A home-appliance brand needs a robot that vacuums and mops hard floors in one pass, with a station that charges it and empties its dust. Its customers are families, many with pets, who are out all day and don't want to handle dust every evening. The set sells through retail chains in the middle of the market. The chains reopen the price every year, so cost counts on every piece.

The robot must pass under beds and kitchen units, find its way in dark rooms, turn round among chair legs, cross door sills and stop at stairs. Long hair and spilt drinks are normal. Owners must be able to clear or change whatever clogs without tools. The station stands on the floor against a wall.

The maker is a plastics moulder that assembles by hand. Its mould shop can fit at most three side-moving cores to a mould.

| Target | Value |
|---|---|
| Volume | 40,000 sets a year |
| Robot height | at most 110 mm |
| Turning on the spot, soft bristles aside | inside a 420 mm circle |
| Floor taken when docked | at most 600 x 450 mm |
| Station height, lid shut | at most 250 mm |
| Mass of the set, dry | at most 7.5 kg |
| Driving speed | 0.3 m/s |
| Door sills, bevelled | 18 mm |
| Robot's suction | 4 kPa |
| Dust / water in the robot | 180 ml / 230 ml |
| Dust in the station | 3 litres |
| Run time, quiet setting | 100 minutes |
| Mains | 230 V, cord with IEC 60320 C13 connector |
| Safety | IEC 60335-1 and 60335-2-2 |

The designer's answer:

**What the rooms ask for**

I estimate the robot at 3.2 kg with water, or 31 N. Its hard cases are a sill, a stair edge at full speed, and a wet cloth dragging behind it. The station's hard case is suction: I allow 18 kPa below room pressure in the bag's chamber.

**A round body, with the mops behind**

A square-fronted body reaches corners better. At 330 mm wide, though, its front corners sweep 467 mm even when it turns about its own middle, 233 mm away from them. A round body of 330 mm turns inside 420 mm. The wheels sit 10 mm behind its middle, the battery ahead of them, and tank and mops behind. The cloths' edges are then the outermost points, 187 mm from the turning centre.

A camera would save the turret but fails in the dark. A bought laser scanner works there. The top glass ends at 78.5 mm and the turret at 98 mm, so there is room for it.

**Wheels that follow the floor**

With the mops on the floor behind, fixed wheels would hang in the air once the caster stands on a sill. Each wheel therefore sits on a 53.1 mm arm that can drop 27 mm. The motor lies on the arm's pivot, so its lead moves only about 6 mm over the whole swing.

The spring pulls with 8.7 N on a 40.5 mm lever, which gives 8.7 x 40.5 / 53.1 = 6.6 N at the tyre. That is below the dry robot's 7.5 N on each arm, so at rest the arms lie on their upper stops. Above about 1.7 N a wheel the drive's thrust lifts the body off them, so the drag of cloths and bristles must be worked out.

Three gear stages give 4 x 3.75 x 4 = 60:1. A 6 W motor at 6,000 rpm makes 9.5 mN m, or about 0.4 N m at the wheel after losses. With an estimated 9 N on each tyre and a grip of 0.7, the tyre slips at 9 x 0.7 x 0.033 = 0.21 N m, so grip is the limit. The tyre's middle overhangs the middle of the near bush by 11.8 mm, and 9 N then bends the 6 mm axle to only 5 MPa.

**Picking up dirt**

The brush head floats on two trunnions, and its roller can rise 2.5 mm and sink 2 mm. A 12 W motor turns the 38 mm roller at 1,200 rpm through 8.7:1. Its 0.07 N m gives 3.7 N at the bristles. Two side brushes reach 183 mm from the centre line, past the body's side, and feed it from the skirting.

The blower's 56 mm impeller runs at 27,000 rpm, so its tip moves at 79 m/s. Air density times tip speed squared is 7.5 kPa, and 4 kPa is about half of that, which is reasonable for a small radial fan.

**Scrubbing instead of wiping**

A dragged cloth is cheaper, but it passes a dried spot once. Two 131 mm cloths on discs at 150 rpm make about one turn over a spot in the middle of their track at 0.3 m/s. A spring and the disc's own weight hold each cloth down with 2.6 N. Wet friction needs about 0.7 x 2.6 x 0.044 = 0.08 N m, against a rated 0.2 N m. One pump with a tube for each disc feeds both alike.

The water chamber covers about 125 cm² and is 19.5 mm deep. The dust chamber below the filter is about 45 x 123 x 32.5 mm, or 180 ml, less about 15 ml for ribs and scoop.

**A station that lies down**

Stacking the 110 mm motor shroud under the 170 mm bag chamber would already make 280 mm. I put them end to end in a 407 mm wide body, 234.5 mm high. The robot backs up on the bare floor, so no ramp has to be moulded. The station's mouth is 54 mm wide, 7 mm more on each side than the robot's flap.

At 18 kPa a plain 3 mm chamber wall would bow about 15 mm into the bag. Ribs 10.5 mm deep, at most 35 mm apart on the rear wall, cut that to about 3 mm at 20 MPa. The 4 mm lid takes about 8 MPa without ribs.

**Materials and moulds**

At 40,000 a year, steel moulds pay for nearly every rigid piece.

- Housings are ABS, and flame-retardant ABS where they enclose mains. Walls are mostly 2 mm, with 0.6 degrees of draft.
- Upper shell, bumper, tank, brush housing, caster fork, suction duct, station shell, top frame and bag chamber each need side cores, and the bag chamber uses all three.
- Gear cases are glass-filled nylon, and so is the station motor's shroud, in a flame-retardant grade. Acetal gears run on nylon ones.
- The brush core is a sawn ABS extrusion, because one moulded along its axis would need draft in its 144 mm slots.
- Axles are cold-headed and need no turning. Foams are die-cut.
- Both arms share one case, and one gear serves both arms and the brush.

Motors, blower, pump, scanner, filter, bag, sensors and the four-cell battery are bought.

**Leads and water kept apart**

The leads of chassis and top plug into the main board from above. Nine sprung contacts feed the tank, so it pulls out without a plug. Short silicone hoses join pump, tank and mop plate. In the station a hood covers the mains board, and two holes drain the base.

**Building and cleaning**

Wheel modules, brush unit and caster are built aside and go into the chassis. Fan, ducts, bumper and main board follow. The top's four leads are plugged in while it hangs 100 mm up, then eight screws close it from below. Battery, covers, roller and tank come last. The station is built up from its base.

Roller guard, side brushes, caster, mops, dust filter, motor filter and bag come off by hand. Foams behind the exhaust grilles would need a screwdriver, or three more mouldings to free them. The air has passed the filters by then, so the grilles have none. The battery sits behind two screws.

**Check against the brief**

| Target | Verdict |
|---|---|
| Volume | not shown; mould cycles and hand assembly time have to be worked out |
| Robot height | met, 98 mm |
| Turning circle | met, 373 mm |
| Docked floor | met without the cord, 531 x 407 mm with bristles; its plug, at one end, has 43 mm left, so an angled connector must be chosen to fit |
| Station height | met, 234.5 mm; the lid needs about 490 mm to swing open |
| Mass | met by estimate, 6.7 kg |
| Speed | met, 90 rpm on 66 mm tyres gives 0.31 m/s |
| Sills | to be tested; the two front bumper posts end 17.5 mm up and the side brush hubs 12.8 mm, and the caster's 11.5 mm radius won't climb a square edge that high; the posts, and the bump switches' screw bosses, which end equally low, must end above 18 mm |
| Suction | to be tested; the blower is rated at 4 kPa |
| Dust, water | dust missed, about 165 ml, so its chamber must grow; water met, about 240 ml; the filler hangs 3.5 mm below the lid, so the tank must be tilted to take more than about 200 ml |
| Station dust | to be tested; the bag's 102 x 189 x 165 mm make 3.2 litres if it fills out to its corners, where a bag 15 mm lower would make only 2.9 |
| Run time | to be tested; 46 Wh allows 28 W on average, and full load (81 W) would last 34 minutes, and is still 41 W without the blower, so the quiet loads must be worked out |
| Mains | met, C14 inlet |
| Safety | to be tested |
| Clearing clogs without tools | missed for the pump and hoses, which lie behind four screws, so the filler needs a strainer; brushes, caster, mops, filters and bag come off by hand, and the exhaust grilles have no foams to clog |
| Long hair, spilt drinks | to be tested; the roller comes out by hand, but the inlet needs a trap to keep drinks from the blower |
| Price | not costed |

Stopping at stairs is to be tested going forwards, and missed in reverse. The front sensors look 25 mm ahead of the caster's roller while it trails, but only 7.5 mm ahead just after reversing, before it has swung round. Braking from full speed at the limit of grip takes about 12 mm, and 24 mm if grip halves where the mops have just wetted the floor. That leaves 1 mm for the sensors' delay, so they must look further ahead, or the buyer be asked for a lower speed while mopping. No sensor looks down behind the axle, and the map alone can't be trusted to keep the robot from falling on someone below. The robot must keep to quarter speed in reverse, and forwards until the caster has swung round; that brakes in under 2 mm even in the wet. In reverse this helps only if the robot sees the edge, so two more cliff sensors must look down more than 12 mm behind the tyres, where room has yet to be found. Whether it tips backwards with both mops past the edge and a full tank is to be tested. The model that follows doesn't have these two sensors yet, and they hold up its release.

Other points stay open until the model changes or the buyer answers:

- The mops don't lift, so carpet must be avoided while mopping.
- A 3 mm strip between the cloths stays dry on each pass, until they grow to 134 mm.
- The cloths stick out up to 30 mm beyond the round body, where no bumper guards them.
- Four turret posts each hide about 7 degrees from the scanner.
- The station's filter lies ahead of its motor, so carbon dust from the motor's brushes leaves through the open grilles.
- Some short ribs and bosses still have sharp roots, which must be rounded.

design.py (build123d, millimetres) builds the pieces and their assembly, and ends with product, the parts list, where each made piece names the folder of its shop programs. Its other words: bodies: what moves as one, the first standing still; joins: how the copies of a body hold; joints: a tree, each at 0 in the pose drawn; stops: copies that meet at the end of a range; couples: gears, screws, belts and cables; followers: pushed along until they touch; rolls: how it runs on the floor; springs: their two ends; cables: drawn only; order: each copy with the way it comes from, and how far; show: about six seconds of the product at work; along: threaded on before the wire is fixed; bends: pressed aside as the other moves; limbs: a latch, tab or flap that bends as part of its piece; yearly: how many are made in a year; spec: the ratings, loads, sizes and flows of such a product; drives: what moves each axis; tools: tool points with their payload. Part 1 of 5:

FILE: design.py
"""Robot vacuum with twin rotating mops, backed up to its self-emptying station. The robot drives toward +x; +y is its left."""
import functools
import math

from build123d import *


# Moulding
DRAFT = 0.6
SLOPE = math.tan(math.radians(DRAFT))
SHUT_DRAFT = 3  # where the mould's halves shut on each other
WALL = 2
CORNER_R, RIB_R = WALL / 2, 0.8  # inside corners of walls, and of thinner walls and ribs
GATE_ROOM = 0.6  # left beside a gate, whose stump stands up to 0.5 proud
LARGE = {"boss": 6.4, "pilot": 2.3, "clear": 3.3}  # for 2.9 thread-forming screws
SMALL = {"boss": 4.8, "pilot": 1.7, "clear": 2.5}  # for 2.2 thread-forming screws
SMALL_FILLED = {**SMALL, "pilot": 1.9}  # in glass-filled nylon
TUBE_D, TUBE_BORE = 10.4, 6.8  # screw tubes

# Robot body
BODY_R, RIM_Z, SKIRT_Z = 165, 79, 19
NOSE_R = 157.5  # what the bumper covers
FLOOR_Z = 20
FLOOR_TOP = FLOOR_Z + WALL
SPRUE = (28, 27.5, 17)
DECK_Z = 73.5
DECK_TOP, DECK_GATE_X = DECK_Z + WALL, NOSE_R - 0.5
SHELL_END_X, BUMPER_END_X, SHELL_LEAN = -12, -4.5, SLOPE * (RIM_Z - SKIRT_Z) / 2
GLASS_X, GLASS_D, GLASS_T = -1.5, 312.5, 3
GLASS_TOP = DECK_TOP + GLASS_T
BAY_Y, BAY_TOP = 114.3, 70.3
VENT_ANGLE, VENT_STEP, VENT_Z, VENT_PITCH, VENT_GRID = 112.5, 1.83, 45, 5.3, (11, 6)
SPEAKER_ANGLE, SPEAKER_Z, SPEAKER_R, SPEAKER_PITCH = -108, 55, 153, 4.2
ROCKER_ANGLE, ROCKER_Z, ROCKER_R, ROCKER_BAY = -120, 31, 158.5, (23, 42)
BUTTON_X, BUTTON_SIZE, KEY_Y, LAMP_X = 117.5, (15, 39), 10, 133
TURRET, TURRET_D, TURRET_Z, COLLAR_D = (45.5, 0), 84, 98, 110
TRIM_T = 0.6  # the turret's metal disc, sunk flush in the cap
CAP_Z, COLLAR_Z, POST_R, POST_ANGLES = 88, 80, 38.6, (20, 110, 200, 290)

# Bumper
BUMPER_Z, BUMPER_TRAVEL, BUMPER_BORE = 24, 3.5, 161.6
BUMPER_SWAY, BUMPER_STOP_Z = 30, 28.5  # degrees to either side at which it can give
BAND_R, BAND_TOP, BAND_END_X = 167.4, 39.3, 8
WINDOW_Z, WINDOW_ANGLES, SIDE_WINDOW_ANGLES = (39.7, 65.8), (-75.5, 86), (-87.3, -76.3)
WINDOW_R, WINDOW_PLAY = (BODY_R + 0.05, BODY_R - 0.25), 0.2
WALL_SENSOR_ANGLE, SENSOR_R, SENSOR_Z = -82, 151, 47
STRIP_Z, STRIP_H, STRIP_END_X = 31.5, 8, 23
RETAINER_Z, RETAINER_BORE = 22.2, 158.5
RETAINER_SCREW_R, RETAINER_SCREW_ANGLES = 164.2, (-72, -44, -7, 7, 44, 72)
LEAF_ROOT, LEAF_Z, LEAF_T, LEAF_W, LEAF_KINK, LEAF_RUN = (138, 27), 32, 0.3, 9, 15, (15, 29)
LEAF_RADII, LEAF_FOOT = (3, 1.8), (9.5, 1.5)
LEAF_SEAT_Z = LEAF_Z - LEAF_RADII[1] - LEAF_T
BUMP_SWITCH, SWITCH_PIVOT, SWITCH_SWING = (131, 72), (0.43, -5.4), 12

# Wheel modules
AXLE_X, TYRE_D, TYRE_W, TYRE_Y, RIM_D, TREAD_BLOCKS = -10, 66, 17, 110.5, 55, 18
AXLE_Z = TYRE_D / 2
ARM_Y, ARM_TILT, ARM_DROP = 120, 4.5, 30
STAGES = ((0.5, 12, 48), (0.6, 12, 45), (0.7, 12, 48))  # module, pinion, wheel
SHIFT, BACKLASH, PIN_D, PIN_Z, AXLE_D = 0.35, 0.12, 2, 0.8, 6
SPANS = [m * (a + b) / 2 for m, a, b in STAGES]
ARM = sum(SPANS)
FIRST_U, SECOND_U = SPANS[2] + SPANS[1], SPANS[2]
PIVOT_X = AXLE_X + ARM * math.cos(math.radians(ARM_TILT))
PIVOT_Z = AXLE_Z - ARM * math.sin(math.radians(ARM_TILT))
CASE_R, CASE_H, STUB_D = (20, 14.2), 17.5, 8
HUB_SEAT_D, HUB_SEAT_Z, AXLE_COLLAR = 5.5, -7.1, (7, 8.15, 9.35)  # the collar's diameter, and its two faces
AXLE_ENDS, BUSH_Z, BUSH_BORE, SHAFT_FLAT, TYRE_LUGS = (-15, CASE_H + 3), (0.8, CASE_H - 0.8), 8.92, 0.5, 6
CASE_SCREWS, CASE_PEGS = ((14, 15.6), (14, -15.6), (ARM + 10.5, 0)), ((30.5, 14), (30.5, -14))
LEVER, LEVER_W, SPRING_Y, SPRING_X, EYE_REACH, EYE_W, EYE_D = 40.5, 8, 127, -38.5, 6.6, 4.4, 2
SPRING_D, SPRING_WIRE, SPRING_COILS, SPRING_FREE = 7, 0.7, 46.25, 45  # the quarter coil crosses its hooks
SPRING_Z = PIVOT_Z + LEVER
HOOK_SEAT = SPRING_WIRE / 2 + 0.2  # from an eye's edge to the middle of the wire that lies in it
SPRING_LENGTH = PIVOT_X - EYE_REACH - SPRING_X + 2 * HOOK_SEAT  # from hook to hook, like the free length
WELL_X, WELL_Y, WELL_ROOF = (-47, 60.5), (76, 98, 143.3), 57
WHEEL_MOTOR = {"d": 24.4, "length": 31, "pitch": 17, "screw": 3, "boss": 6.3, "shaft": 2}  # 370 size
LEAD_Y, LEAD_ANGLE = ARM_Y - 36, 90 - ARM_TILT  # where the motor's cable leaves the arm
DROP_SWITCH, SWITCH_PEG, SWITCH_PILOT = (PIVOT_X - 24.7, 137.3), 1.9, 1.55

# Caster
CASTER, TRAIL, ROLLER_D, ROLLER_W, CASTER_SWING = (128, 0), 9, 23, 15, 90
STEM_D, STEM_Z, SOCKET_Z, SOCKET_WAIST_Z, RING_Z = 5, 24, (31.2, 42.5), 41.85, 42.3

# Side brushes
SIDE_BRUSH, SIDE_SEAT_Z, SIDE_TURNS, SIDE_REACH = (93, 97), 25, (111, -89), 86
SIDE_HUB_Z, SIDE_SQUARE, SIDE_SCREW_R, SIDE_PEG_R = 16, 6, 10.5, 10

# Main brush
BRUSH_X, BRUSH_Z, BRUSH_D, CORE_D, CORE_Y, CORE_BORE = -12, 19, 38, 22, 72, 8
TUNNEL_R, TUNNEL_Z, TUNNEL_Y = 22.5, 9, (-79, 94.8)
BRUSH_MOTOR = {"d": 27.7, "length": 38, "pitch": 16, "screw": 2.5, "boss": 10, "shaft": 2.3}  # 385 size
BRUSH_MOTOR_AT = (20, 34)  # from the roller's axis
IDLER_TEETH, SOCKET_TEETH, BRUSH_CASE_H, DRIVE_SQUARE = 40, 26, 11.6, 4.9
BRUSH_CASE_EARS, EAR_T = ((17, -5), (-17, -5)), 3.2
BRUSH_CASE_SCREWS = ((13.5, 6), (2.5, 34.5), (25.5, 44.2))
INLET_Y, INLET_Z, DUCT_END_X, CLIP_Y = 34, (25, 38), -38.7, 55
HEAD_PIVOT, HEAD_SWING, TRUNNION_D, SADDLE_Y, HEAD_FRONT_X = (-41, sum(INLET_Z) / 2), (-4, 5), 4, 72, 15.5
HEAD_POST, FORK_X, FORK_W, FORK_T = (18.6, 30), 22, 12.6, 2.5
FORK_Z = FLOOR_TOP + (FORK_X - HEAD_PIVOT[0]) * math.sin(math.radians(-HEAD_SWING[0]))
HEAD_POST_Z = FORK_Z + FORK_T + (FORK_X - HEAD_PIVOT[0]) * math.sin(math.radians(HEAD_SWING[1]))
SADDLE_Z = HEAD_PIVOT[1] + TRUNNION_D / 2 + 0.1
GUARD_Z, GUARD_Y, RAMP_X, RAMP_ANGLE, SKID_Z, LIP_X = TUNNEL_Z - 2.2, CORE_Y + 4.8, (3.5, 13.6), 30, 1, -31.1

# Fan and ducts
FAN, FAN_R, FAN_Z, FAN_MOTOR_D = (40, 51), 31, (46.5, 58.5), 32
SUCTION_Z, DUCT_WALL, OUTLET_Y, OUTLET_Z = (60, 70), 1.4, (25, 59), (57, 65.5)
SUCTION_SCREWS, FAN_OUTLET = ((77, 51), (-30, 76)), (17, 39)
EXHAUST_Z, EXHAUST_TOP, EXHAUST_MOUTH = (45, 29.6), 58.6, 158
EXHAUST_SCREWS, EXHAUST_SPAN = ((-62, 82), (-62, 128)), (-6, 28)

# Battery, boards and sensors
BATTERY_X, BATTERY_Y, BATTERY_Z, BATTERY_SOCKET = (22, 91), (-56, 20), (14, 36.5), (83, -45)
PACK_H, PIN_SEAT_Z, DOOR_PADS = 19.5, BATTERY_Z[1] + 2.3, ((39, -18), (73, -18))
COVER_Z, SEAT_Z = 12, 15
BOARD_T, MAIN_BOARD_Z, BUTTON_BOARD_Z = 1.6, 50, 64
MAIN_BOARD = ((36, -71), (120, -71), (142, -50), (142, 50), (120, 71), (83, 71), (83, 28), (71, 16), (36, 16))
MAIN_BOARD_HOLES = ((72, -65.5), (96, 64), (124, 40), (124, -40), (44, 9))
BUTTON_BOARD, BUTTON_BOARD_HOLES = (106, 138, -32, 32), ((BUTTON_X, 27), (BUTTON_X, -27))
MAIN_PLUGS = {
    "tank": (48, -65.5), "speaker": (63, -65.5), "switch": (88, -64.5), "battery": (102, -64.5), "right side brush": (115, -65.5),
    "right wheel": (46, -55), "right drop": (59, -55), "wall sensor": (70, -55), "right rear cliff": (113, -55), "right front cliff": (134.5, -44), "right bump": (126, -52),
    "brush": (41.5, -43), "scanner": (91, 13.5), "buttons": (101, 37), "front sensor": (115, 36.5), "left bump": (126, 52), "left front cliff": (134.5, 44), "left rear cliff": (113, 55),
    "left side brush": (115, 65.5), "left drop": (106, 65.5), "left wheel": (88, 61), "blower": (89, 43), "carpet": (88, 28)}
BUTTON_PLUG = (110.5, 0)
BUTTON_EYES = ((99, 18), (99, -18))
SCANNER_Z, SCANNER_EARS = 66, ((79, 23.5), (79, -23.5), (8.5, 24), (8.5, -24))
CLIFF_SPOTS, CLIFF_W, CLIFF_EAR, CLIFF_Z = ((144.5, 36), (74, 123)), 16, 9.5, 28.5  # the front pair looks down 25 mm ahead of the caster's roller
SONAR, CONTACT_Y, CONTACT_Z = (86, 35), -90, 34
DOOR_SCREWS, COVER_SCREWS = ((56, -60.5), (56, 24.5)), ((22, 86), (22, -86), (88, 52), (30, -67))

# Tank and mops
TANK_X, TANK_Y, NOSE_X, NOSE_Y = (-162.5, -80), 113.5, -42, 64
PLATE_Z, TANK_Z, RAIL_Z, WATER_Z = 8.5, (10.5, 68), 23, 48.5
DUST_X, FILTER_RIBS, SCOOP_Z, SCOOP_DEPTH = -90, (-82, -53), 22, 15
PORT_W, PORT_Z, FILTER_Z, FILTER_SIZE, SPIGOT_Z = 35, (27.5, 45.5), 45, (41, 118.6), 40
FILLER, SPIGOT, LATCH_SCREW, LATCH_Z = (-110, -76), (-90, 80), (-130, 0), 65
MOP, MOP_D, CLOTH_T, DISC_Z, DISC_D = (-111, 67), 131, 5, 5, 127
MOP_HEX, GUTTER_R, MOP_MOTOR_Y, MOP_SEAT_Z = 8, 33, 26, 18.5
MOP_FLOAT, MOP_MAGNET_Z, MOP_SPRING_Z, MOP_BOLT = (-0.8, 3), 19.4, (11.6, 17.8), 12
MOP_SPRING_D, MOP_SPRING_WIRE, MOP_SPRING_COILS, MOP_SPRING_FREE = 3.8, 0.35, 8, 11.5
PUMP, PUMP_SCREWS = (-118, 35), ((-102, 35), (-146, 27))
PUMP_PORTS = {"in": (-128, 48, 30), "left": (-136, 48, 30), "right": (-136, 20, 19)}  # the nipples' tips
NIPPLE, NOZZLE_Z = (2.8, 1.4), 18.5
CHARGE_Y, CHARGE_Z, RECEIVER_X, RECEIVER_Y, RECEIVER_Z = 58, 35, -157.6, 37, 40

# Station
STATION_X, STATION_SIZE, STATION_R, STATION_WALL, STATION_DRAFT = -263, (178, 407), 46, 2.5, 0.52
BASE_Z, SEAM_Z, STATION_TOP, STATION_DECK = (0.6, 3.3), 202.5, 234, 229.5
FRONT_X, END_Y = STATION_X + STATION_SIZE[0] / 2, STATION_SIZE[1] / 2
PANEL_X, PANEL_TOP, PANEL_WALL, LENS_Z, LENS_Y = -216.5, 112, 3, (38, 73), 154
TONGUE_X, TONGUE_TOP = FRONT_X - 3.5, PANEL_TOP + 6
DISH_Y, DISH_TOP, DISH_DEPTH, DISH_R = 152, 107, 8, 2200
BEACON_Y, BEACON_Z, BEACON_X, POST_X = 65, (86, 105), -181, -159
MOUTH_W, MOUTH_Z = 54, (22.5, 51)  # 7 mm wider each side than the port's flap
GRILLE_PITCH, GRILLE_GRID, GRILLE_Z, GRILLE_HOLES = 6.25, (13, 15), 68, (2.5, 3.5, 4.2)
MAINS_X, MAINS_Y, MAINS_Z, MAINS_BAY = -321, 186, 20, (30, 38.5)
INDICATOR_Y, INDICATOR_Z, INDICATOR_SIZE, INDICATOR_PITCH = -117.5, 219, (63, 17), 15.3
LID_W, LID_Y, LID_R, LID_TOP, LID_T, LID_OPEN, TAB_W = 157, (-54, 193), 36, 234.5, 4, 95, 42
NOTCH_W, NOTCH_Z = (53, 33), 223.5
HINGE_Y, HINGE_Z, HINGE_X, HINGE_W, NECK_R, HINGE_FOOT = -64, 222, (STATION_X - 29, STATION_X + 29), 30, 17, 29
HINGE_PIN, CATCHES = (4, 40), ((STATION_X - 36, 186), (STATION_X + 36, 186))
ARM_HALF = 2.2  # half the depth of a hinge's arm
HINGE_PLAY = 0.25  # on each side of a hinge's foot, between the lid's ribs
CHAMBER_X, CHAMBER_Y, CHAMBER_Z, CHAMBER_WALL = (-331, -214), (-29, 177), (57, 227.5), 3
CHAMBER_MID, CHAMBER_R = sum(CHAMBER_X) / 2, CHAMBER_WALL / 2
RISER_X, BAG_INLET, COLLAR_W, COLLAR_DROP, LID_MAGNET = (-211, -189.2), (50, 165), 60, 26, (-196, 130)
LID_SENSOR = (LID_MAGNET[0], LID_MAGNET[1] - 5)  # the magnet's pole stands over one blade of the reed
VACUUM_Z, SHROUD_R, SHROUD_L, SHROUD_EAR, MOTOR_TABS = 128, 55, 112, 45, (157.5, 202.5, 247.5)
INTAKE_SLOTS, INTAKE_SLOT_W = (8, 15, 22), 5  # inner radii and width of the slots before the vacuum motor
RIB_FOOT = CHAMBER_Z[0] + 5
REAR_RIBS, FRONT_RIBS, RIB_DEPTH = (5, 40, 75, 110, 145), ((0, 130), (90, RIB_FOOT), (120, RIB_FOOT), (150, RIB_FOOT)), 10.5  # y, or y and lower end
MOTOR_FILTER_W, BUFFER_R = 76, 1.5
CHAMBER_FEET = ((-314, 2), (-231, 2), (-314, 146), (-231, 146))
FRAME_SCREWS = ((-280, 184), (-246, 184), (-206, -12), (-206, 100))
BODY_SCREWS = ((-341, -120), (-341, 0), (-341, 120), (-310, -192), (-226, -192), (-226, 192))
FEET = ((-325, -160), (-325, 135), (-205, -170), (-205, 170))
PANEL_SCREW_Y, PANEL_SCREW_Z, PANEL_SCREW_X = 110, 18, -192
STATION_BOARD, STATION_BOARD_Z, SUPPLY = (-322, -226, -110, -24), 12, (-272, 62)
HOOD_TOP, HOOD_SCREWS, HOOD_GATE_Z, DRAINS = 46, ((-331, -67), (-217, -67)), 37, ((-272, -15), (-272, -122))
HOOD_GATES = ((-321, -297, 1), (-263, -231, 1), (-319, -305, -1), (-246, -232, -1))  # from x, to x, and the side
INDICATOR_BOARD, INDICATOR_BOARD_Z = (-200, -178.5, -152, -83), 215
STATION_PLUGS = {"mains": (-313, -39), "supply in": (-313, -52), "motor": (-313, -95), "20 V": (-257, -29), "contacts": (-244, -29), "beacons": (-231, -46), "lamps": (-231, -90)}
INDICATOR_PLUGS = {"lamps": (-196, INDICATOR_Y), "lid": (-196, INDICATOR_Y + 16)}

SIDES = (1, -1)
X, Y, Z = [1, 0, 0], [0, 1, 0], [0, 0, 1]
BACK, RIGHT, DOWN = [-1, 0, 0], [0, -1, 0], [0, 0, -1]
SIDE = Plane.XZ  # sketches seen from the right; heights run toward -y
FRONT = Plane.YZ  # sketches seen from the front; heights run toward +x
LOW = (Align.CENTER, Align.CENTER, Align.MIN)


# ---------------------------------------------------------------- outlines and features

def polar(r, angle, about=(0, 0)):
    return about[0] + r * math.cos(math.radians(angle)), about[1] + r * math.sin(math.radians(angle))


def bearing_of(a, b):
    return math.degrees(math.atan2(b[1] - a[1], b[0] - a[0]))


def both(*points):
    """Each point on the left and on the right."""
    return [(x, side * y) for x, y in points for side in SIDES]


def corners(x0, x1, y0, y1, inset):
    return [(x, y) for x in (x0 + inset, x1 - inset) for y in (y0 + inset, y1 - inset)]


def rect(x0, x1, y0, y1, r=0):
    with BuildSketch() as sketch:
        with Locations(((x0 + x1) / 2, (y0 + y1) / 2)):
            RectangleRounded(abs(x1 - x0), abs(y1 - y0), r) if r else Rectangle(abs(x1 - x0), abs(y1 - y0))
    return sketch.sketch


def disc(d, *points):
    with BuildSketch() as sketch:
        with Locations(*(points or [(0, 0)])):
            Circle(d / 2)
    return sketch.sketch


def poly(points, r=0):
    with BuildSketch() as sketch:
        Polygon(*points, align=None)
        if r:
            fillet(sketch.vertices(), r)
    return sketch.sketch


def hexagon(across):
    return poly([polar(across / math.sqrt(3), 60 * k) for k in range(6)])


def hull(*circles):
    """The outline that a band takes round circles (centre, radius), listed counter-clockwise."""
    pairs = list(zip(circles, circles[1:] + circles[:1]))
    leaves = [bearing_of(a, b) - math.degrees(math.acos((ra - rb) / math.dist(a, b))) for (a, ra), (b, rb) in pairs]
    with BuildSketch() as sketch:
        with BuildLine():
            for ((a, ra), (b, rb)), start, end in zip(pairs, leaves, leaves[1:] + leaves[:1]):
                Line(polar(ra, start, a), polar(rb, start, b))
                ThreePointArc(polar(rb, start, b), polar(rb, start + (end - start) % 360 / 2, b), polar(rb, end, b))
        make_face()
    return sketch.sketch


def sector(r0, r1, a0, a1):
    with BuildSketch() as sketch:
        with BuildLine():
            for r in (r0, r1):
                CenterArc((0, 0), r, a0, a1 - a0)
            for a in (a0, a1):
                Line(polar(r0, a), polar(r1, a))
        make_face()
    return sketch.sketch


def inset(outline, by):
    with BuildSketch() as sketch:
        add(outline)
        offset(amount=-by, kind=Kind.INTERSECTION)
    return sketch.sketch


def radial(angle):
    """Coordinates whose x points away from the robot's centre at that angle."""
    return Plane.XY.rotated((0, 0, angle))


def facing(angle):
    """Sketches seen from outside the robot at that angle; heights run outward."""
    return FRONT.rotated((0, 0, angle))


def prism(outline, z0, z1, draft=None, on=Plane.XY):
    """The outline stands at z0 and narrows toward z1; up to 3 mm deep it needs no draft."""
    draft = (DRAFT if abs(z1 - z0) > 3 else 0) if draft is None else draft
    way, solids = (0, 0, abs(z1 - z0)), []
    for face in outline.faces():
        face = face if face.normal_at().Z > 0 else -face
        solid = Solid.extrude_taper(face, way, draft) if draft else Solid.extrude(face, (0, 0, z1 - z0))
        solid = solid if (solid.center().Z > 0) == (z1 > z0) else solid.mirror(Plane.XY)
        solids.append(solid.moved(on.offset(z0).location))
    return solids[0] if len(solids) == 1 else Compound(solids)


def level(body, z):
    """The edges that lie at that height."""
    return body.edges().filter_by(lambda edge: all(abs(edge.position_at(t).Z - z) < 0.01 for t in (0, 0.5, 1)))


def edges_at(body, *points):
    return [body.edges().sort_by_distance(point)[0] for point in points]


def rounded(body, r, z):
    """A pad or a core with its edges at that height rounded."""
    return body.fillet(r, level(body, z))


def pad(outline, z0, z1, draft=None, on=Plane.XY):
    add(prism(outline, z0, z1, draft, on))


def pocket(outline, z0, z1, draft=None, on=Plane.XY):
    add(prism(outline, z0, z1, draft, on), mode=Mode.SUBTRACT)


def hollow(outline, z0, z1, r=CORNER_R):
    """A pocket whose floor meets its walls in a radius."""
    cut(rounded(prism(outline, z0, z1), r, z1))


def round_root(builder, r=CORNER_R):
    """Blends the last pad or post into the floor that it stands on."""
    fillet(builder.edges(Select.LAST).group_by(Axis.Z)[0], r)


def trim(outline, z0, z1, draft=None, on=Plane.XY):
    add(prism(outline, z0, z1, draft, on), mode=Mode.INTERSECT)


def pins(points, d, z0, z1, draft=None, on=Plane.XY):
    """Round posts or core pins, d across at z0."""
    depth = abs(z1 - z0)
    draft = (DRAFT if depth > 3 else 0) if draft is None else draft
    tip = d / 2 - depth * math.tan(math.radians(draft))
    feet = [Plane(on.from_local_coords((*p, z0)), z_dir=on.z_dir * (z1 - z0)) for p in points]
    return [Solid.make_cone(d / 2, tip, depth, foot) if draft else Solid.make_cylinder(d / 2, depth, foot) for foot in feet]


def posts(points, d, z0, z1, draft=None, on=Plane.XY):
    add(pins(points, d, z0, z1, draft, on))


def holes(points, d, z0, z1, draft=None, on=Plane.XY):
    add(pins(points, d, z0, z1, draft, on), mode=Mode.SUBTRACT)


def lead_ins(points, d, z, toward, size=0.4):
    """Chamfers the mouths, at z, of holes that run toward that height."""
    holes(points, d + 2 * size, z, z + math.copysign(size + 0.1, toward - z), 45)


def bosses(points, root, tip, size=LARGE, floor=0.6, on=Plane.XY):
    """Screw bosses, cored from the tip to floor past the root."""
    posts(points, size["boss"] + 2 * SLOPE * abs(tip - root), root, tip, on=on)
    holes(points, size["pilot"], tip, root - math.copysign(floor, tip - root), draft=0.52, on=on)


def tubes(points, z0, z1, hole=LARGE["clear"]):
    """Screw tubes that rise from a floor whose underside is at z0; the head bears one wall under z1."""
    posts(points, TUBE_D + 2 * SLOPE * (z1 - z0 - WALL), z0 + 1, z1)
    holes(points, TUBE_BORE + 2 * SLOPE * (z1 - z0 - WALL), z0, z1 - WALL, draft=DRAFT)
    holes(points, hole, z1, z1 - WALL)


def towers(points, z0, z1):
    """Tall screw bosses: a hollow foot, and a boss on it."""
    tubes(points, z0, z1 - 9, hole=LARGE["pilot"] - 0.2)
    bosses(points, z1 - 9, z1)


def spun(profile, a0=0, a1=360, at=(0, 0)):
    """A profile of (radius, height) points, revolved about an upright axis."""
    with BuildPart() as body:
        with BuildSketch(SIDE.rotated((0, 0, a0))):
            Polygon(*profile, align=None)
        revolve(axis=Axis.Z, revolution_arc=a1 - a0)
    return body.part.moved(Location(at))


def ring(r0, r1, z0, z1, at=(0, 0)):
    return spun([(r0, z0), (r1, z0), (r1, z1), (r0, z1)], at=at)


def cut(*shapes):
    add(list(shapes), mode=Mode.SUBTRACT)


def handed(side):
    """Turns the left-hand piece being built into the right-hand one."""
    if side < 0:
        mirror(about=Plane.XZ, mode=Mode.REPLACE)


def teeth(module, count, shift):
    """An involute spur gear of 20 degrees with a tooth on +x."""
    pitch, alpha = module * count / 2, math.radians(20)
    base, tip, root = pitch * math.cos(alpha), pitch + module * (1 + shift), pitch - module * (1.25 - shift)
    width = (math.pi * module / 2 + 2 * shift * module * math.tan(alpha) - BACKLASH / 2) / (2 * pitch)

    def half(r):
        press = math.acos(min(base / r, 1))
        return math.degrees(width + math.tan(alpha) - alpha - math.tan(press) + press)

    start, step = max(base, root), 360 / count
    flank = (start, (start + tip) / 2, tip)
    edges = []
    for k in range(count):
        for side in SIDES:
            edges.append(Edge.make_three_point_arc(*(polar(r, k * step + side * half(r)) for r in flank)))
            if start > root:
                edges.append(Edge.make_line(polar(root, k * step + side * half(start)), polar(start, k * step + side * half(start))))
        edges.append(Edge.make_line(polar(tip, k * step - half(tip)), polar(tip, k * step + half(tip))))
        edges.append(Edge.make_line(polar(root, k * step + half(start)), polar(root, (k + 1) * step - half(start))))
    return Sketch([Face(Wire(edges))])


def meshed(turn, count, toward, other):
    """How far a gear of other teeth is turned to mesh with one that stands at turn."""
    return toward + 180 + 180 / other - (turn - toward) * count / other


# Screw places
SHELL_SCREWS = both((118, 86), (69, 82), (-20, 150), (-94, 125))
SHELL_SCREW_Z = 62
WELL_SCREWS = ((-31, 146.3), (28, 146.3), (54, 73))
SADDLE_SCREWS = both((HEAD_PIVOT[0] - 5.3, SADDLE_Y + 4.6))
GUIDES = both((135, 56), (12, 153))
LEAF_SCREW, LEAF_PEG = ((LEAF_ROOT[0] + 6, LEAF_ROOT[1] - back) for back in (5, 12))
PLATE_SCREWS, PLATE_SCREW_Z = both((-99, 49), (-147, 44)), 30
CAP_POSTS = [polar(POST_R, a, TURRET) for a in POST_ANGLES]
RETAINER_SCREWS = [polar(RETAINER_SCREW_R, a) for a in RETAINER_SCREW_ANGLES]
CLIFFS = [(spot, bearing_of((0, 0), spot)) for spot in both(*CLIFF_SPOTS)]
CLIFF_SCREWS = [polar(-CLIFF_EAR, a, spot) for spot, a in CLIFFS]
SENSOR_ANGLES, SENSOR_EAR = (0, WALL_SENSOR_ANGLE), 13.5
SENSOR_SCREWS = [polar(SENSOR_EAR, a + 90, polar(SENSOR_R, a)) for a in SENSOR_ANGLES]
MOP_EARS = ((-19, MOP_MOTOR_Y / 2), (19, MOP_MOTOR_Y / 2))
MOP_SCREWS = both(*((MOP[0] + x, MOP[1] + y) for x, y in MOP_EARS))
NOSE_MID = ((DUST_X + NOSE_X) / 2 - 1.2, 0)
NOZZLES = both((MOP[0] - GUTTER_R, MOP[1]))
SHROUD_SCREWS = [(CHAMBER_MID + a * SHROUD_EAR, VACUUM_Z + b * SHROUD_EAR) for a in SIDES for b in SIDES]
HINGE_SCREWS = [(x + side * (HINGE_W / 2 + 7.8), HINGE_Y) for x in HINGE_X for side in SIDES]
SUPPLY_SCREWS = [(SUPPLY[0], SUPPLY[1] + side * 50) for side in SIDES]
STATION_BOARD_HOLES = corners(*STATION_BOARD, 4.5)
INDICATOR_BOARD_HOLES = [(INDICATOR_BOARD[0] + 6, INDICATOR_Y + side * 29) for side in SIDES]
LAMP_YS = [INDICATOR_Y + (k - 1.5) * INDICATOR_PITCH for k in range(4)]
BEACON_BASE_X = FRONT_X - DISH_DEPTH - PANEL_WALL - 6.5
BEACONS = [(side * y, sum(z) / 2) for y, z in ((59, BEACON_Z), (166, LENS_Z)) for side in SIDES]


# ---------------------------------------------------------------- robot: chassis and covers

def make_chassis():
    with BuildPart() as chassis:
        with BuildSketch() as floor:
            Circle(NOSE_R)
            add(sector(100, BODY_R - 2.4, 94.6, 265.4))
            add([rect(-170, TANK_X[1] + 1, -BAY_Y, BAY_Y), rect(-90, 0, -NOSE_Y - 0.8, NOSE_Y + 0.8), rect(-36, HEAD_FRONT_X, -95.5, 95.5),
                 rect(HEAD_PIVOT[0] - 3.8, 0, 0.1 - SADDLE_Y, SADDLE_Y - 0.1), rect(-170, -113, -BODY_R, BODY_R)], mode=Mode.SUBTRACT)
            for s in SIDES:
                add([rect(WELL_X[0] + WALL, WELL_X[1] - WALL, s * 100, s * 141), rect(27.5, WELL_X[1] - WALL, s * 78.7, s * 110)], mode=Mode.SUBTRACT)
        pad(floor.sketch, FLOOR_Z, FLOOR_TOP)
        for s in SIDES:
            # tank bay, and the wall behind the bumper's gap
            pad(rect(-86, -76.7, s * 117.5, s * 119.8), FLOOR_TOP, 44)
            pad(rect(-79, -76.7, s * 67.5, s * 119.8), FLOOR_TOP, 44)
            pad(rect(-79, -45, s * 67.5, s * 69.8), FLOOR_TOP, 44)
            fillet(edges_at(chassis, (-76.7, s * 95, FLOOR_TOP), (-60, s * 69.8, FLOOR_TOP), (-76.7, s * 69.8, 33)), CORNER_R)
            pad(sector(NOSE_R - 2.4, NOSE_R, *sorted((s * 91, s * 95))), FLOOR_TOP, SHELL_SCREW_Z - 0.3)
            # saddles for the wheel arm's pivots; they also locate the wheel housing
            for y in (75.7, 141):
                pad(rect(PIVOT_X - 6.8, PIVOT_X + 6.8, s * y, s * (y + 3)), FLOOR_TOP, PIVOT_Z)
            for way in SIDES:
                pocket(poly([(PIVOT_X + way * out, PIVOT_Z + up) for out, up in ((5.9, 0.1), (7, 0.1), (7, -1))]), -s * 75, -s * 145, 0, SIDE)
            holes([(PIVOT_X, PIVOT_Z)], STUB_D + 0.25, -s * 75, -s * 145, 0, SIDE)
            # saddle for the brush head's trunnion
            pad(rect(HEAD_PIVOT[0] - 4.3, HEAD_PIVOT[0] + 4.3, s * SADDLE_Y, s * (SADDLE_Y + 3.2)), FLOOR_TOP, SADDLE_Z)
            bosses([SADDLE_SCREWS[s < 0]], FLOOR_TOP, SADDLE_Z)
            pocket(hull((HEAD_PIVOT, TRUNNION_D / 2 + 0.1), ((HEAD_PIVOT[0], SADDLE_Z + 1), TRUNNION_D / 2 + 0.2)), -s * (SADDLE_Y - 1), -s * (SADDLE_Y + 6), 0, SIDE)
            # side brush seat
            seat = [(SIDE_BRUSH[0], s * SIDE_BRUSH[1])]
            posts(seat, 39, FLOOR_TOP, SIDE_SEAT_Z + WALL)
            round_root(chassis)
            hollow(disc(35, *seat), FLOOR_Z, SIDE_SEAT_Z)
            holes(seat, 9, SIDE_SEAT_Z, SIDE_SEAT_Z + WALL)
            holes([polar(SIDE_SCREW_R, a, seat[0]) for a in (0, 180)], 3.3, SIDE_SEAT_Z, SIDE_SEAT_Z + WALL)
        # caster well, whose front stops the bumper, and socket
        posts([CASTER], 52.6, FLOOR_TOP, 28.5)
        round_root(chassis)
        pad(sector(RETAINER_BORE - 5, RETAINER_BORE, -3, 3).moved(Location((-BUMPER_TRAVEL, 0))), FLOOR_TOP, BUMPER_STOP_Z)
        posts([CASTER], 14.6, 28.5, SOCKET_Z[0] + WALL)
        posts([CASTER], 9.6, SOCKET_Z[0] + WALL, SOCKET_Z[1])
        hollow(disc(48.6, CASTER), FLOOR_Z, 26.5)
        holes([CASTER], 10.6, 26.5, SOCKET_Z[0])
        holes([CASTER], STEM_D + 0.35, SOCKET_Z[0], SOCKET_Z[1], 0.52)
        # cones that close the stem's ring: 25 degrees going in, 45 coming out
        holes([CASTER], STEM_D + 2, SOCKET_Z[0], SOCKET_Z[0] + 2, 25)
        lead_ins([CASTER], STEM_D + 0.15, SOCKET_Z[1], 0, SOCKET_Z[1] - SOCKET_WAIST_Z)
        # battery well
        pad(rect(BATTERY_X[0] - WALL, BATTERY_X[1] + WALL, BATTERY_Y[0] - WALL, BATTERY_Y[1] + WALL, 4), FLOOR_TOP, BATTERY_Z[1] + WALL)
        round_root(chassis)
        hollow(rect(*BATTERY_X, *BATTERY_Y, 1.4), FLOOR_Z, BATTERY_Z[1])
        pad(rect(-8.6, 8.6, -10.6, 10.6, 2).moved(Location(BATTERY_SOCKET)), BATTERY_Z[1] + WALL, PIN_SEAT_Z + WALL)
        pocket(rect(-6.6, 6.6, -8.6, 8.6).moved(Location(BATTERY_SOCKET)), BATTERY_Z[1], PIN_SEAT_Z)
        pocket(rect(-5, 5, -7, 7).moved(Location(BATTERY_SOCKET)), PIN_SEAT_Z, PIN_SEAT_Z + WALL)
        # fan seat and carpet sensor seat
        posts([FAN], 42, FLOOR_TOP, FAN_Z[0] - 3)
        round_root(chassis)
        hollow(disc(38, FAN), FAN_Z[0] - 3, FLOOR_TOP)
        pocket(sector(15, 23, -20, 8).moved(Location(FAN)), FAN_Z[0] - 3, FLOOR_TOP)
        posts([SONAR], 21.6, FLOOR_TOP, 28)
        round_root(chassis, RIB_R)
        holes([SONAR], 18, 28, FLOOR_Z)
        # speaker plate, rocker bay, notch for the contact block
        pad(rect(SPEAKER_R - 2.6, SPEAKER_R, -12, 12), FLOOR_TOP, SPEAKER_Z + 12, on=radial(SPEAKER_ANGLE))
        round_root(chassis)
        pad(rect(ROCKER_R - WALL, ROCKER_R, -13.3, 13.3), FLOOR_TOP, ROCKER_BAY[1] + 2, on=radial(ROCKER_ANGLE))
        for s in SIDES:
            pad(rect(ROCKER_R - 1, BODY_R - 3, s * 11.5, s * 13.3), FLOOR_TOP, ROCKER_BAY[1] + 2, on=radial(ROCKER_ANGLE))
        pocket(rect(ROCKER_R - 4, ROCKER_R + 1, -4.6, 4.6), ROCKER_BAY[1] + 2, ROCKER_Z - 6.8, on=radial(ROCKER_ANGLE))
        pocket(rect(-81, -75, CONTACT_Y - 12.2, CONTACT_Y + 12.2), 44, CONTACT_Z - 4)
        # bosses, and a stub in the middle for the sprue
        posts([SPRUE[:2]], 4, FLOOR_Z, SPRUE[2])
        tubes(SHELL_SCREWS, FLOOR_Z, SHELL_SCREW_Z)
        towers(MAIN_BOARD_HOLES[:4], FLOOR_Z, MAIN_BOARD_Z)
        bosses(MAIN_BOARD_HOLES[4:], BATTERY_Z[1] + WALL, MAIN_BOARD_Z)
        towers(SUCTION_SCREWS[:1], FLOOR_Z, SUCTION_Z[0])
        bosses([HEAD_POST], FLOOR_TOP, HEAD_POST_Z, {**LARGE, "boss": 5.4})
        bosses(CLIFF_SCREWS, FLOOR_TOP, CLIFF_Z, SMALL)
        bosses(both(LEAF_SCREW), FLOOR_TOP, LEAF_SEAT_Z, SMALL)
        posts(both(LEAF_PEG), SMALL["boss"], 28.5, LEAF_SEAT_Z)
        posts(both(LEAF_PEG), SMALL["clear"] - 0.1, LEAF_SEAT_Z, LEAF_SEAT_Z + 1.8)
        peg, screw = switch_holes(BUMP_SWITCH)
        posts(both(peg), SWITCH_PEG, FLOOR_TOP, FLOOR_TOP + 3)
        posts(both(screw), SMALL["boss"], FLOOR_Z, FLOOR_Z - 2.5)
        holes(both(screw), SWITCH_PILOT, FLOOR_TOP, FLOOR_Z - 2.5)
        posts([polar(RETAINER_BORE - 2.5, a, (-BUMPER_TRAVEL, 0)) for a in RETAINER_SCREW_ANGLES[2:4]], 5, FLOOR_TOP, BUMPER_Z + 0.2)
        posts(GUIDES, 5.6, 17.5, BUMPER_Z + 0.2, 0)
        holes(GUIDES, LARGE["pilot"], BUMPER_Z + 0.2, 17.5)
        posts(DOOR_SCREWS + COVER_SCREWS, LARGE["boss"], FLOOR_TOP, 26)
        posts(DOOR_SCREWS + COVER_SCREWS, LARGE["boss"], FLOOR_Z, SEAT_Z + WALL)
        holes(DOOR_SCREWS + COVER_SCREWS, LARGE["pilot"], SEAT_Z + WALL, 26)
        holes(both(*WELL_SCREWS) + list(EXHAUST_SCREWS), LARGE["clear"], FLOOR_Z, FLOOR_TOP)
        for spot, angle in CLIFFS:
            pocket(rect(-4.7, 4.7, -CLIFF_W / 2 - 0.2, CLIFF_W / 2 + 0.2, 1), FLOOR_Z, FLOOR_TOP, on=radial(angle).shift_origin(spot))
    return chassis.part


def switch_holes(at):
    """A microswitch sits on a peg, and is screwed down by its other hole."""
    return [(at[0] - 4.2, at[1] + s * 3.25) for s in SIDES]


def shell_vents():
    """Core pins of the exhaust grille on the left; they all draw toward +y."""
    columns, rows = VENT_GRID
    spots = [(polar(BODY_R, VENT_ANGLE + (i - (columns - 1) / 2) * VENT_STEP), VENT_Z + (k - (rows - 1) / 2) * VENT_PITCH, i in (0, columns - 1))
             for i in range(columns) for k in range(rows)]
    return [pin for (x, y), z, edge in spots for pin in pins([(x, z)], 2.2 if edge else 2.8, -200, 5 - y, 0, SIDE)]


def speaker_vents():
    rows = [(SPEAKER_PITCH * (i + k % 2 / 2), SPEAKER_PITCH * k * 0.6) for i in range(-3, 4) for k in range(-4, 5)]
    spots = [(polar(BODY_R, SPEAKER_ANGLE + math.degrees(u / BODY_R)), SPEAKER_Z + v) for u, v in rows if math.hypot(u, v) < 10.7]
    return [pin for (x, y), z in spots for pin in pins([(x, z)], 1.5, 200, -4 - y, 0, SIDE)]


def make_upper_shell():
    lean = SHELL_LEAN
    with BuildPart() as shell:
        # side walls and rim, cored from below
        add(spun([(BODY_R + lean, SKIRT_Z), (BODY_R - lean, RIM_Z - 0.6), (BODY_R - 1, RIM_Z), (161, RIM_Z), (158.4, GLASS_TOP - 0.4), (158.4, DECK_TOP), (150, DECK_TOP),
                  (150, DECK_Z), (160.3, DECK_Z), (160.4, RIM_Z - WALL), (BODY_R - lean - WALL, RIM_Z - WALL), (BODY_R + lean - WALL, SKIRT_Z)], 90, 270))
        pocket(rect(SHELL_END_X - 0.6, 20, -200, 200), SKIRT_Z, DECK_TOP)
        pocket(rect(SHELL_END_X, 20, -200, 200), RIM_Z, DECK_TOP, DRAFT)
        pocket(rect(-200, -100, -BAY_Y - 0.6, BAY_Y + 0.6), SKIRT_Z, BAY_TOP)
        pocket(rect(-200, -100, -117.4, 117.4), SKIRT_Z, RAIL_Z + 1.4)
        pocket(rect(-ROCKER_BAY[0] / 2, ROCKER_BAY[0] / 2, -12, 12), SKIRT_Z, ROCKER_BAY[1], on=radial(ROCKER_ANGLE + 90).shift_origin(polar(BODY_R, ROCKER_ANGLE)))
        # deck, and the skirt behind the bumper
        posts([(0, 0)], 2 * NOSE_R, DECK_Z, DECK_TOP)
        pad(sector(NOSE_R - WALL, NOSE_R, -95, 95), DECK_Z, SHELL_SCREW_Z)
        fillet(level(shell, DECK_Z).filter_by(GeomType.CIRCLE).filter_by(lambda edge: abs(edge.radius + WALL - NOSE_R) < 0.01), CORNER_R)
        pocket(rect(DECK_GATE_X - SLOPE * (DECK_Z - SHELL_SCREW_Z), BODY_R, -20, 20), SHELL_SCREW_Z, DECK_TOP)  # land for the gate
        for y in (-95, -45, 45, 95):
            pad(rect(-128, -84, y - 0.7, y + 0.7), DECK_Z, BAY_TOP)
        for y in (-45, 10):
            pad(rect(-78, -46, y - 0.7, y + 0.7), DECK_Z, BAY_TOP)
        # a blade that keeps the rocker down in its notch
        pad(rect(ROCKER_R - 2.4, ROCKER_R - 0.1, -4.3, 4.3), DECK_Z, ROCKER_Z + 6.95, on=radial(ROCKER_ANGLE))
        bosses(SHELL_SCREWS, DECK_Z, SHELL_SCREW_Z)
        bosses(SCANNER_EARS, DECK_Z, SCANNER_Z, SMALL)
        bosses(BUTTON_BOARD_HOLES, DECK_Z, BUTTON_BOARD_Z + BOARD_T, SMALL)
        bosses(SENSOR_SCREWS, DECK_Z, SENSOR_Z + 12, SMALL)
        posts(BUTTON_EYES, 2.4, DECK_Z, DECK_Z - 3)
        holes([TURRET], 68, DECK_Z, DECK_TOP)
        holes(CAP_POSTS, SMALL["clear"], DECK_Z, DECK_TOP)
        holes([(LAMP_X, 0)], 2.95, DECK_Z, DECK_TOP)
        pocket(button_outline(0.4), DECK_Z, DECK_TOP)
        cut(*shell_vents(), *speaker_vents())
    return shell.part

def button_outline(grown=0):
    r = BUTTON_SIZE[0] / 2
    return hull(*(((BUTTON_X, s * (BUTTON_SIZE[1] / 2 - r)), r + grown) for s in SIDES))


def make_top_glass():
    with BuildPart() as glass:
        posts([(GLASS_X, 0)], GLASS_D, DECK_TOP, GLASS_TOP)
        chamfer(glass.edges().sort_by(Axis.Z)[-1], 0.5)
        holes([TURRET], 90, DECK_TOP, GLASS_TOP)
        holes([(LAMP_X, 0)], 3.2, DECK_TOP, GLASS_TOP)
        pocket(button_outline(0.6), DECK_TOP, GLASS_TOP)
    return glass.part


def make_turret_collar():
    r = COLLAR_D / 2
    with BuildPart() as collar:
        add(spun([(r, GLASS_TOP), (r, GLASS_TOP + 0.9), (44.5, COLLAR_Z + 1.6), (42.5, COLLAR_Z + 1.6), (41.6, COLLAR_Z), (34, COLLAR_Z), (34, GLASS_TOP)], at=TURRET))
        posts(CAP_POSTS, 5.6, GLASS_TOP, DECK_TOP)
        holes(CAP_POSTS, SMALL["clear"], COLLAR_Z, DECK_TOP)
    return collar.part


def make_turret_cap():
    r = TURRET_D / 2
    with BuildPart() as cap:
        add(spun([(r, CAP_Z), (r - 0.1, TURRET_Z - 0.3), (r - 0.4, TURRET_Z), (r - 1, TURRET_Z), (r - 1, TURRET_Z - TRIM_T), (0, TURRET_Z - TRIM_T), (0, TURRET_Z - 2.5),
                  (r - 2.1, TURRET_Z - 2.5), (r - WALL, CAP_Z)], at=TURRET))
        fillet(level(cap, TURRET_Z - 2.5), CORNER_R)
        bosses(CAP_POSTS, TURRET_Z - 2.5, COLLAR_Z, SMALL, floor=0)
    return cap.part


def make_turret_disc():
    with BuildPart() as blank:
        Cylinder(TURRET_D / 2 - 1.2, TRIM_T, align=LOW)
    return blank.part


def make_button():
    """One pill for both keys, on two spring arms."""
    z, top = DECK_Z - WALL, GLASS_TOP + 0.3
    with BuildPart() as button:
        pad(button_outline(), z, top)
        fillet(button.edges().group_by(Axis.Z)[-1], 0.6)
        for x, y in BUTTON_EYES:
            pad(poly([(x, y - 1.5), (BUTTON_X - 3, y * 0.8 - 1.5), (BUTTON_X - 3, y * 0.8 + 1.5), (x, y + 1.5)]), z, z + 1.1)
        hollow(button_outline(-1.4), z, top - 1.6, RIB_R)
        posts(both((BUTTON_X, KEY_Y)), 3, top - 1.6, BUTTON_BOARD_Z + BOARD_T + 5.4)
        posts(BUTTON_EYES, 6, z, DECK_Z)
        holes(BUTTON_EYES, 2.5, z, DECK_Z)
    return button.part


def make_light_guide():
    with BuildPart() as guide:
        posts([(0, 0)], 5.5, DECK_Z - 1.2, DECK_Z)
        posts([(0, 0)], 2.83, DECK_Z, GLASS_TOP)
        posts([(0, 0)], 2.8, DECK_Z - 1.2, BUTTON_BOARD_Z + BOARD_T + 2)
    return guide.part


def door_outline(grown=0):
    with BuildSketch() as door:
        add(rect(BATTERY_X[0] - 1 - grown, BATTERY_X[1] + 1 + grown, BATTERY_Y[0] - 1 - grown, BATTERY_Y[1] + 1 + grown, 3))
        add(disc(TUBE_D + 0.6 + 2 * grown, *DOOR_SCREWS))
    return door.sketch


def cover_body(by=0):
    left = [(HEAD_FRONT_X, 98), (32, 98), (32, 147), (62, 144), (62, 78), (84, 66), (101, 60)]
    plan = poly([(x, -y) for x, y in left] + left[::-1], 6)
    return prism(inset(plan, by) if by else plan, FLOOR_Z, COVER_Z + by, 22)


def make_bottom_cover():
    """A shallow tray under the battery and the wheel motors; its sides slope to ride over sills."""
    with BuildPart() as cover:
        add(cover_body())
        pad(rect(HEAD_FRONT_X - 0.3, HEAD_FRONT_X + WALL, 84, 90), FLOOR_Z, FLOOR_Z - 2.5)  # upright land for the gate
        cut(rounded(cover_body(WALL), CORNER_R, COVER_Z + WALL))
        for s in SIDES:
            pocket(rect(20, 50, s * 99.5, s * 141.5), FLOOR_Z, COVER_Z)
        tubes(COVER_SCREWS, COVER_Z, SEAT_Z + WALL)
        pocket(door_outline(GATE_ROOM), COVER_Z, COVER_Z + WALL)
        holes([SONAR], 19, COVER_Z, COVER_Z + WALL)
    return cover.part


def make_battery_door():
    with BuildPart() as door:
        pad(door_outline(), COVER_Z, COVER_Z + WALL)
        for s in SIDES:
            pad(rect(DOOR_SCREWS[0][0] + s * 1.8, DOOR_SCREWS[0][0] + s * 3.2, DOOR_SCREWS[0][1], DOOR_SCREWS[1][1]), COVER_Z + WALL, BATTERY_Z[1] - PACK_H - 0.5)
        tubes(DOOR_SCREWS, COVER_Z, SEAT_Z + WALL)
    return door.part


# ---------------------------------------------------------------- robot: bumper

def window_seat(angles, play=0.0):
    """The bevelled recess for a window, or with play the window itself."""
    (z0, z1), gap = WINDOW_Z, math.degrees(play / BODY_R)
    low, high = WINDOW_R if play else (BODY_R + 1, BODY_R + 1)
    return spun([(163.5, z0 + 0.5 + play), (low, z0 + 2 * play), (high, z1 - 2 * play), (163.2, z1 - 0.5 - play)], angles[0] + gap, angles[1] - gap)


def bumper_eyes():
    """Openings behind the windows, for the front receiver and the wall sensor."""
    x = polar(BODY_R, WALL_SENSOR_ANGLE)[0] - 1
    return prism(rect(-22, 22, SENSOR_Z - 2, SENSOR_Z + 14, 4), 155, 200, 0, FRONT), prism(rect(x - 11, x + 11, SENSOR_Z - 1, SENSOR_Z + 13, 4), 155, 200, 0, SIDE)


def bumper_ends():
    return prism(rect(BUMPER_END_X, 200, -200, 200), BUMPER_Z, RIM_Z)


def make_bumper():
    with BuildPart() as bumper:
        add(spun([(BODY_R + 0.25, BUMPER_Z), (BODY_R - 0.35, RIM_Z - 0.6), (BODY_R - 1, RIM_Z), (161, RIM_Z), (RETAINER_BORE, GLASS_TOP - 0.3), (RETAINER_BORE, RIM_Z - 2.4),
                  (BUMPER_BORE - 0.55, RIM_Z - 2.4), (BUMPER_BORE, BUMPER_Z)], -95, 95))
        add(bumper_ends(), mode=Mode.INTERSECT)
        band = spun([(BODY_R - 1, BUMPER_Z), (BAND_R, BUMPER_Z), (BAND_R - 0.15, BAND_TOP - 1.6), (BODY_R - 1, BAND_TOP + 0.6)], -90, 90)
        add(band & prism(rect(BAND_END_X, 200, -200, 200), BUMPER_Z, RIM_Z))
        # the band is cored out between its screw bosses
        stops = (-86, *RETAINER_SCREW_ANGLES, 86)
        for a0, a1 in zip(stops, stops[1:]):
            pocket(sector(BUMPER_BORE - 2, BAND_R - 2.8, a0 + 0.8, a1 - 0.8), BUMPER_Z, BAND_TOP - 2.4)
        holes(RETAINER_SCREWS, SMALL["pilot"], BUMPER_Z, BAND_TOP - 2.4, 0.52)
        cut(window_seat(WINDOW_ANGLES), window_seat(SIDE_WINDOW_ANGLES), *bumper_eyes())
    return bumper.part


def window_ends(angles):
    return prism(sector(140, 190, angles[0] + 0.08, angles[1] - 0.08), *WINDOW_Z)


def window_skin(beyond=20):
    """What lies inside the windows' outer face."""
    (low, high), z0, z1 = WINDOW_R, WINDOW_Z[0] + 2 * WINDOW_PLAY, WINDOW_Z[1] - 2 * WINDOW_PLAY
    more = beyond * (low - high) / (z1 - z0)
    return spun([(0, z0 - beyond), (low + more, z0 - beyond), (high - more, z1 + beyond), (0, z1 + beyond)], -180, 180)


def make_window(angles):
    with BuildPart() as window:
        add(window_seat(angles, WINDOW_PLAY))
        add(window_ends(angles), mode=Mode.INTERSECT)
    return window.part


def make_bumper_window():
    return make_window(WINDOW_ANGLES)


def sensor_pane():
    """The polished pane that the wall sensor looks through."""
    x = polar(BODY_R, WALL_SENSOR_ANGLE)[0] + 0.5
    return prism(rect(x - 12, x + 12, SENSOR_Z - 1, SENSOR_Z + 13, 5), 155, 200, 0, SIDE) - spun([(0, 0), (BODY_R - 0.45, 0), (BODY_R - 0.45, RIM_Z), (0, RIM_Z)])


def make_side_window():
    with BuildPart() as window:
        add(make_window(SIDE_WINDOW_ANGLES))
        cut(sensor_pane())
    return window.part


def make_rub_strip():
    z0, z1 = STRIP_Z - STRIP_H / 2, STRIP_Z + STRIP_H / 2
    with BuildPart() as strip:
        add(spun([(BAND_R - 0.04, z0), (BAND_R + 0.8, z0), (BAND_R + 0.8, z1), (BAND_R - 0.12, z1)], -90, 90))
        trim(rect(STRIP_END_X, 200, z0 - 0.1, z1 + 0.1, STRIP_H / 2), -200, 200, 0, SIDE)
    return strip.part


LEAF_TIP = polar(LEAF_RUN[1], 90 - LEAF_KINK, LEAF_ROOT)


def make_bumper_retainer():
    """Floats on four posts. Its V-shaped windows centre it, and turn a knock from the side into a rearward move that works the switches."""
    reach = ((0.15, 0), polar(BUMPER_TRAVEL - 0.3, -BUMPER_SWAY), (BUMPER_TRAVEL - 0.15, 0), polar(BUMPER_TRAVEL - 0.3, BUMPER_SWAY))
    with BuildPart() as retainer:
        with BuildSketch() as plan:
            add(sector(RETAINER_BORE, BAND_R - 0.4, -87, 87))
            for x, y in GUIDES:
                side, (ahead, out) = math.copysign(1, y), (20, 7.2) if x > 100 else (10, 10)
                add(rect(x - 6, x + ahead, y - side * 7.2, y + side * out, 2))
                add(hull(*(((x + dx, y + dy), 2.95) for dx, dy in reach)), mode=Mode.SUBTRACT)
            add([rect(BUMP_SWITCH[0] + 4.3, BUMP_SWITCH[0] + 10, s * (BUMP_SWITCH[1] + 4), s * (BUMP_SWITCH[1] + 10)) for s in SIDES])
            add(disc(SMALL["clear"], *RETAINER_SCREWS), mode=Mode.SUBTRACT)
        pad(plan.sketch, RETAINER_Z, BUMPER_Z)
        pad(sector(RETAINER_BORE, BUMPER_BORE - 0.15, -9, 9), BUMPER_Z, BUMPER_STOP_Z + 4)
        for s in SIDES:
            pad(rect(LEAF_TIP[0] - 0.1, LEAF_TIP[0] + 2.2, s * (LEAF_TIP[1] - 4), s * (LEAF_TIP[1] + 3)), BUMPER_Z, LEAF_Z + LEAF_W - 4.5)
            pad(rect(BUMP_SWITCH[0] + 4.3, BUMP_SWITCH[0] + 6.8, s * (BUMP_SWITCH[1] + 4), s * (BUMP_SWITCH[1] + 10)), BUMPER_Z, BUMPER_Z + 4)
    return retainer.part


def make_bumper_spring(side=1):
    """A leaf that stands on edge, with a foot folded out for its screw and for the peg that stops it turning."""
    t, back, (kink, r) = LEAF_T, LEAF_RUN[0], LEAF_RADII
    x, y = LEAF_ROOT
    with BuildPart() as leaf:
        with BuildSketch() as edge:
            with BuildLine():
                FilletPolyline((x, y - back), (x, y), LEAF_TIP, radius=kink + t / 2)
            trace(line_width=t)
        pad(edge.sketch, LEAF_Z, LEAF_Z + LEAF_W, 0)
        with BuildSketch() as foot:
            with BuildLine():
                FilletPolyline((x, LEAF_Z + 0.5), (x, LEAF_Z - r - t / 2), (x + LEAF_FOOT[0], LEAF_Z - r - t / 2), radius=r + t / 2)
            trace(line_width=t)
        pad(foot.sketch, back - y, LEAF_FOOT[1] - y, 0, SIDE)
        holes([LEAF_SCREW, LEAF_PEG], SMALL["clear"], LEAF_Z, LEAF_Z - 3)
        handed(side)
    return leaf.part


# ---------------------------------------------------------------- robot: wheel modules
# The arm's pieces are built with the axle at the origin, the pivot on +x and z pointing outward.

def case_outline(by=0):
    return hull(((0, 0), CASE_R[0] - by), ((ARM, 0), CASE_R[1] - by))


def motor_screws(motor, at, angle=90):
    return [polar(s * motor["pitch"] / 2, angle, at) for s in SIDES]


def make_arm_case():
    with BuildPart() as case:
        pad(case_outline(), 0, CASE_H)
        hollow(case_outline(1.7), CASE_H, WALL, RIB_R)
        posts([(ARM, 0)], 2 * CASE_R[1], 0, -12)
        holes([(ARM, 0)], WHEEL_MOTOR["d"] + 0.5, -12, 0)
        lead_ins([(ARM, 0)], WHEEL_MOTOR["d"] + 0.5, -12, 0)
        holes([(ARM, 0)], WHEEL_MOTOR["boss"] + 0.2, 0, WALL)
        holes(motor_screws(WHEEL_MOTOR, (ARM, 0)), 3.3, 0, WALL)
        posts([(0, 0)], 12.6, WALL, BUSH_Z[0] + 3)
        holes([(0, 0)], BUSH_BORE, BUSH_Z[0] + 3, BUSH_Z[0], 0)
        lead_ins([(0, 0)], BUSH_BORE, BUSH_Z[0] + 3, 0)
        holes([(0, 0)], AXLE_D + 0.6, 0, BUSH_Z[0])
        posts([(SECOND_U, 0)], 5, WALL, 6.4)
        posts([(FIRST_U, 0)], 5, WALL, 2.3)
        holes([(SECOND_U, 0), (FIRST_U, 0)], PIN_D + 0.04, 6.4, PIN_Z, 0)
        lead_ins([(SECOND_U, 0)], PIN_D, 6.4, 0)
        lead_ins([(FIRST_U, 0)], PIN_D, 2.3, 0, 0.3)
        bosses(CASE_SCREWS, WALL, CASE_H, SMALL_FILLED)
        bosses(CASE_PEGS, WALL, CASE_H, {"boss": 5, "pilot": 2.7})
        lead_ins(CASE_PEGS, 2.7, CASE_H, 0)
    return case.part


LEVER_END = radial(-ARM_TILT).shift_origin(polar(LEVER, -90 - ARM_TILT, (ARM, 0)))
LEVER_EYE_Z = SPRING_Y - ARM_Y


def eye_core():
    """Steel that comes down beside the lever, onto its eye."""
    return prism(rect(-EYE_REACH - 4, 0.5 - LEVER_W / 2, -EYE_W, EYE_W), CASE_H + WALL + 2, LEVER_EYE_Z + 1, SHUT_DRAFT, LEVER_END)
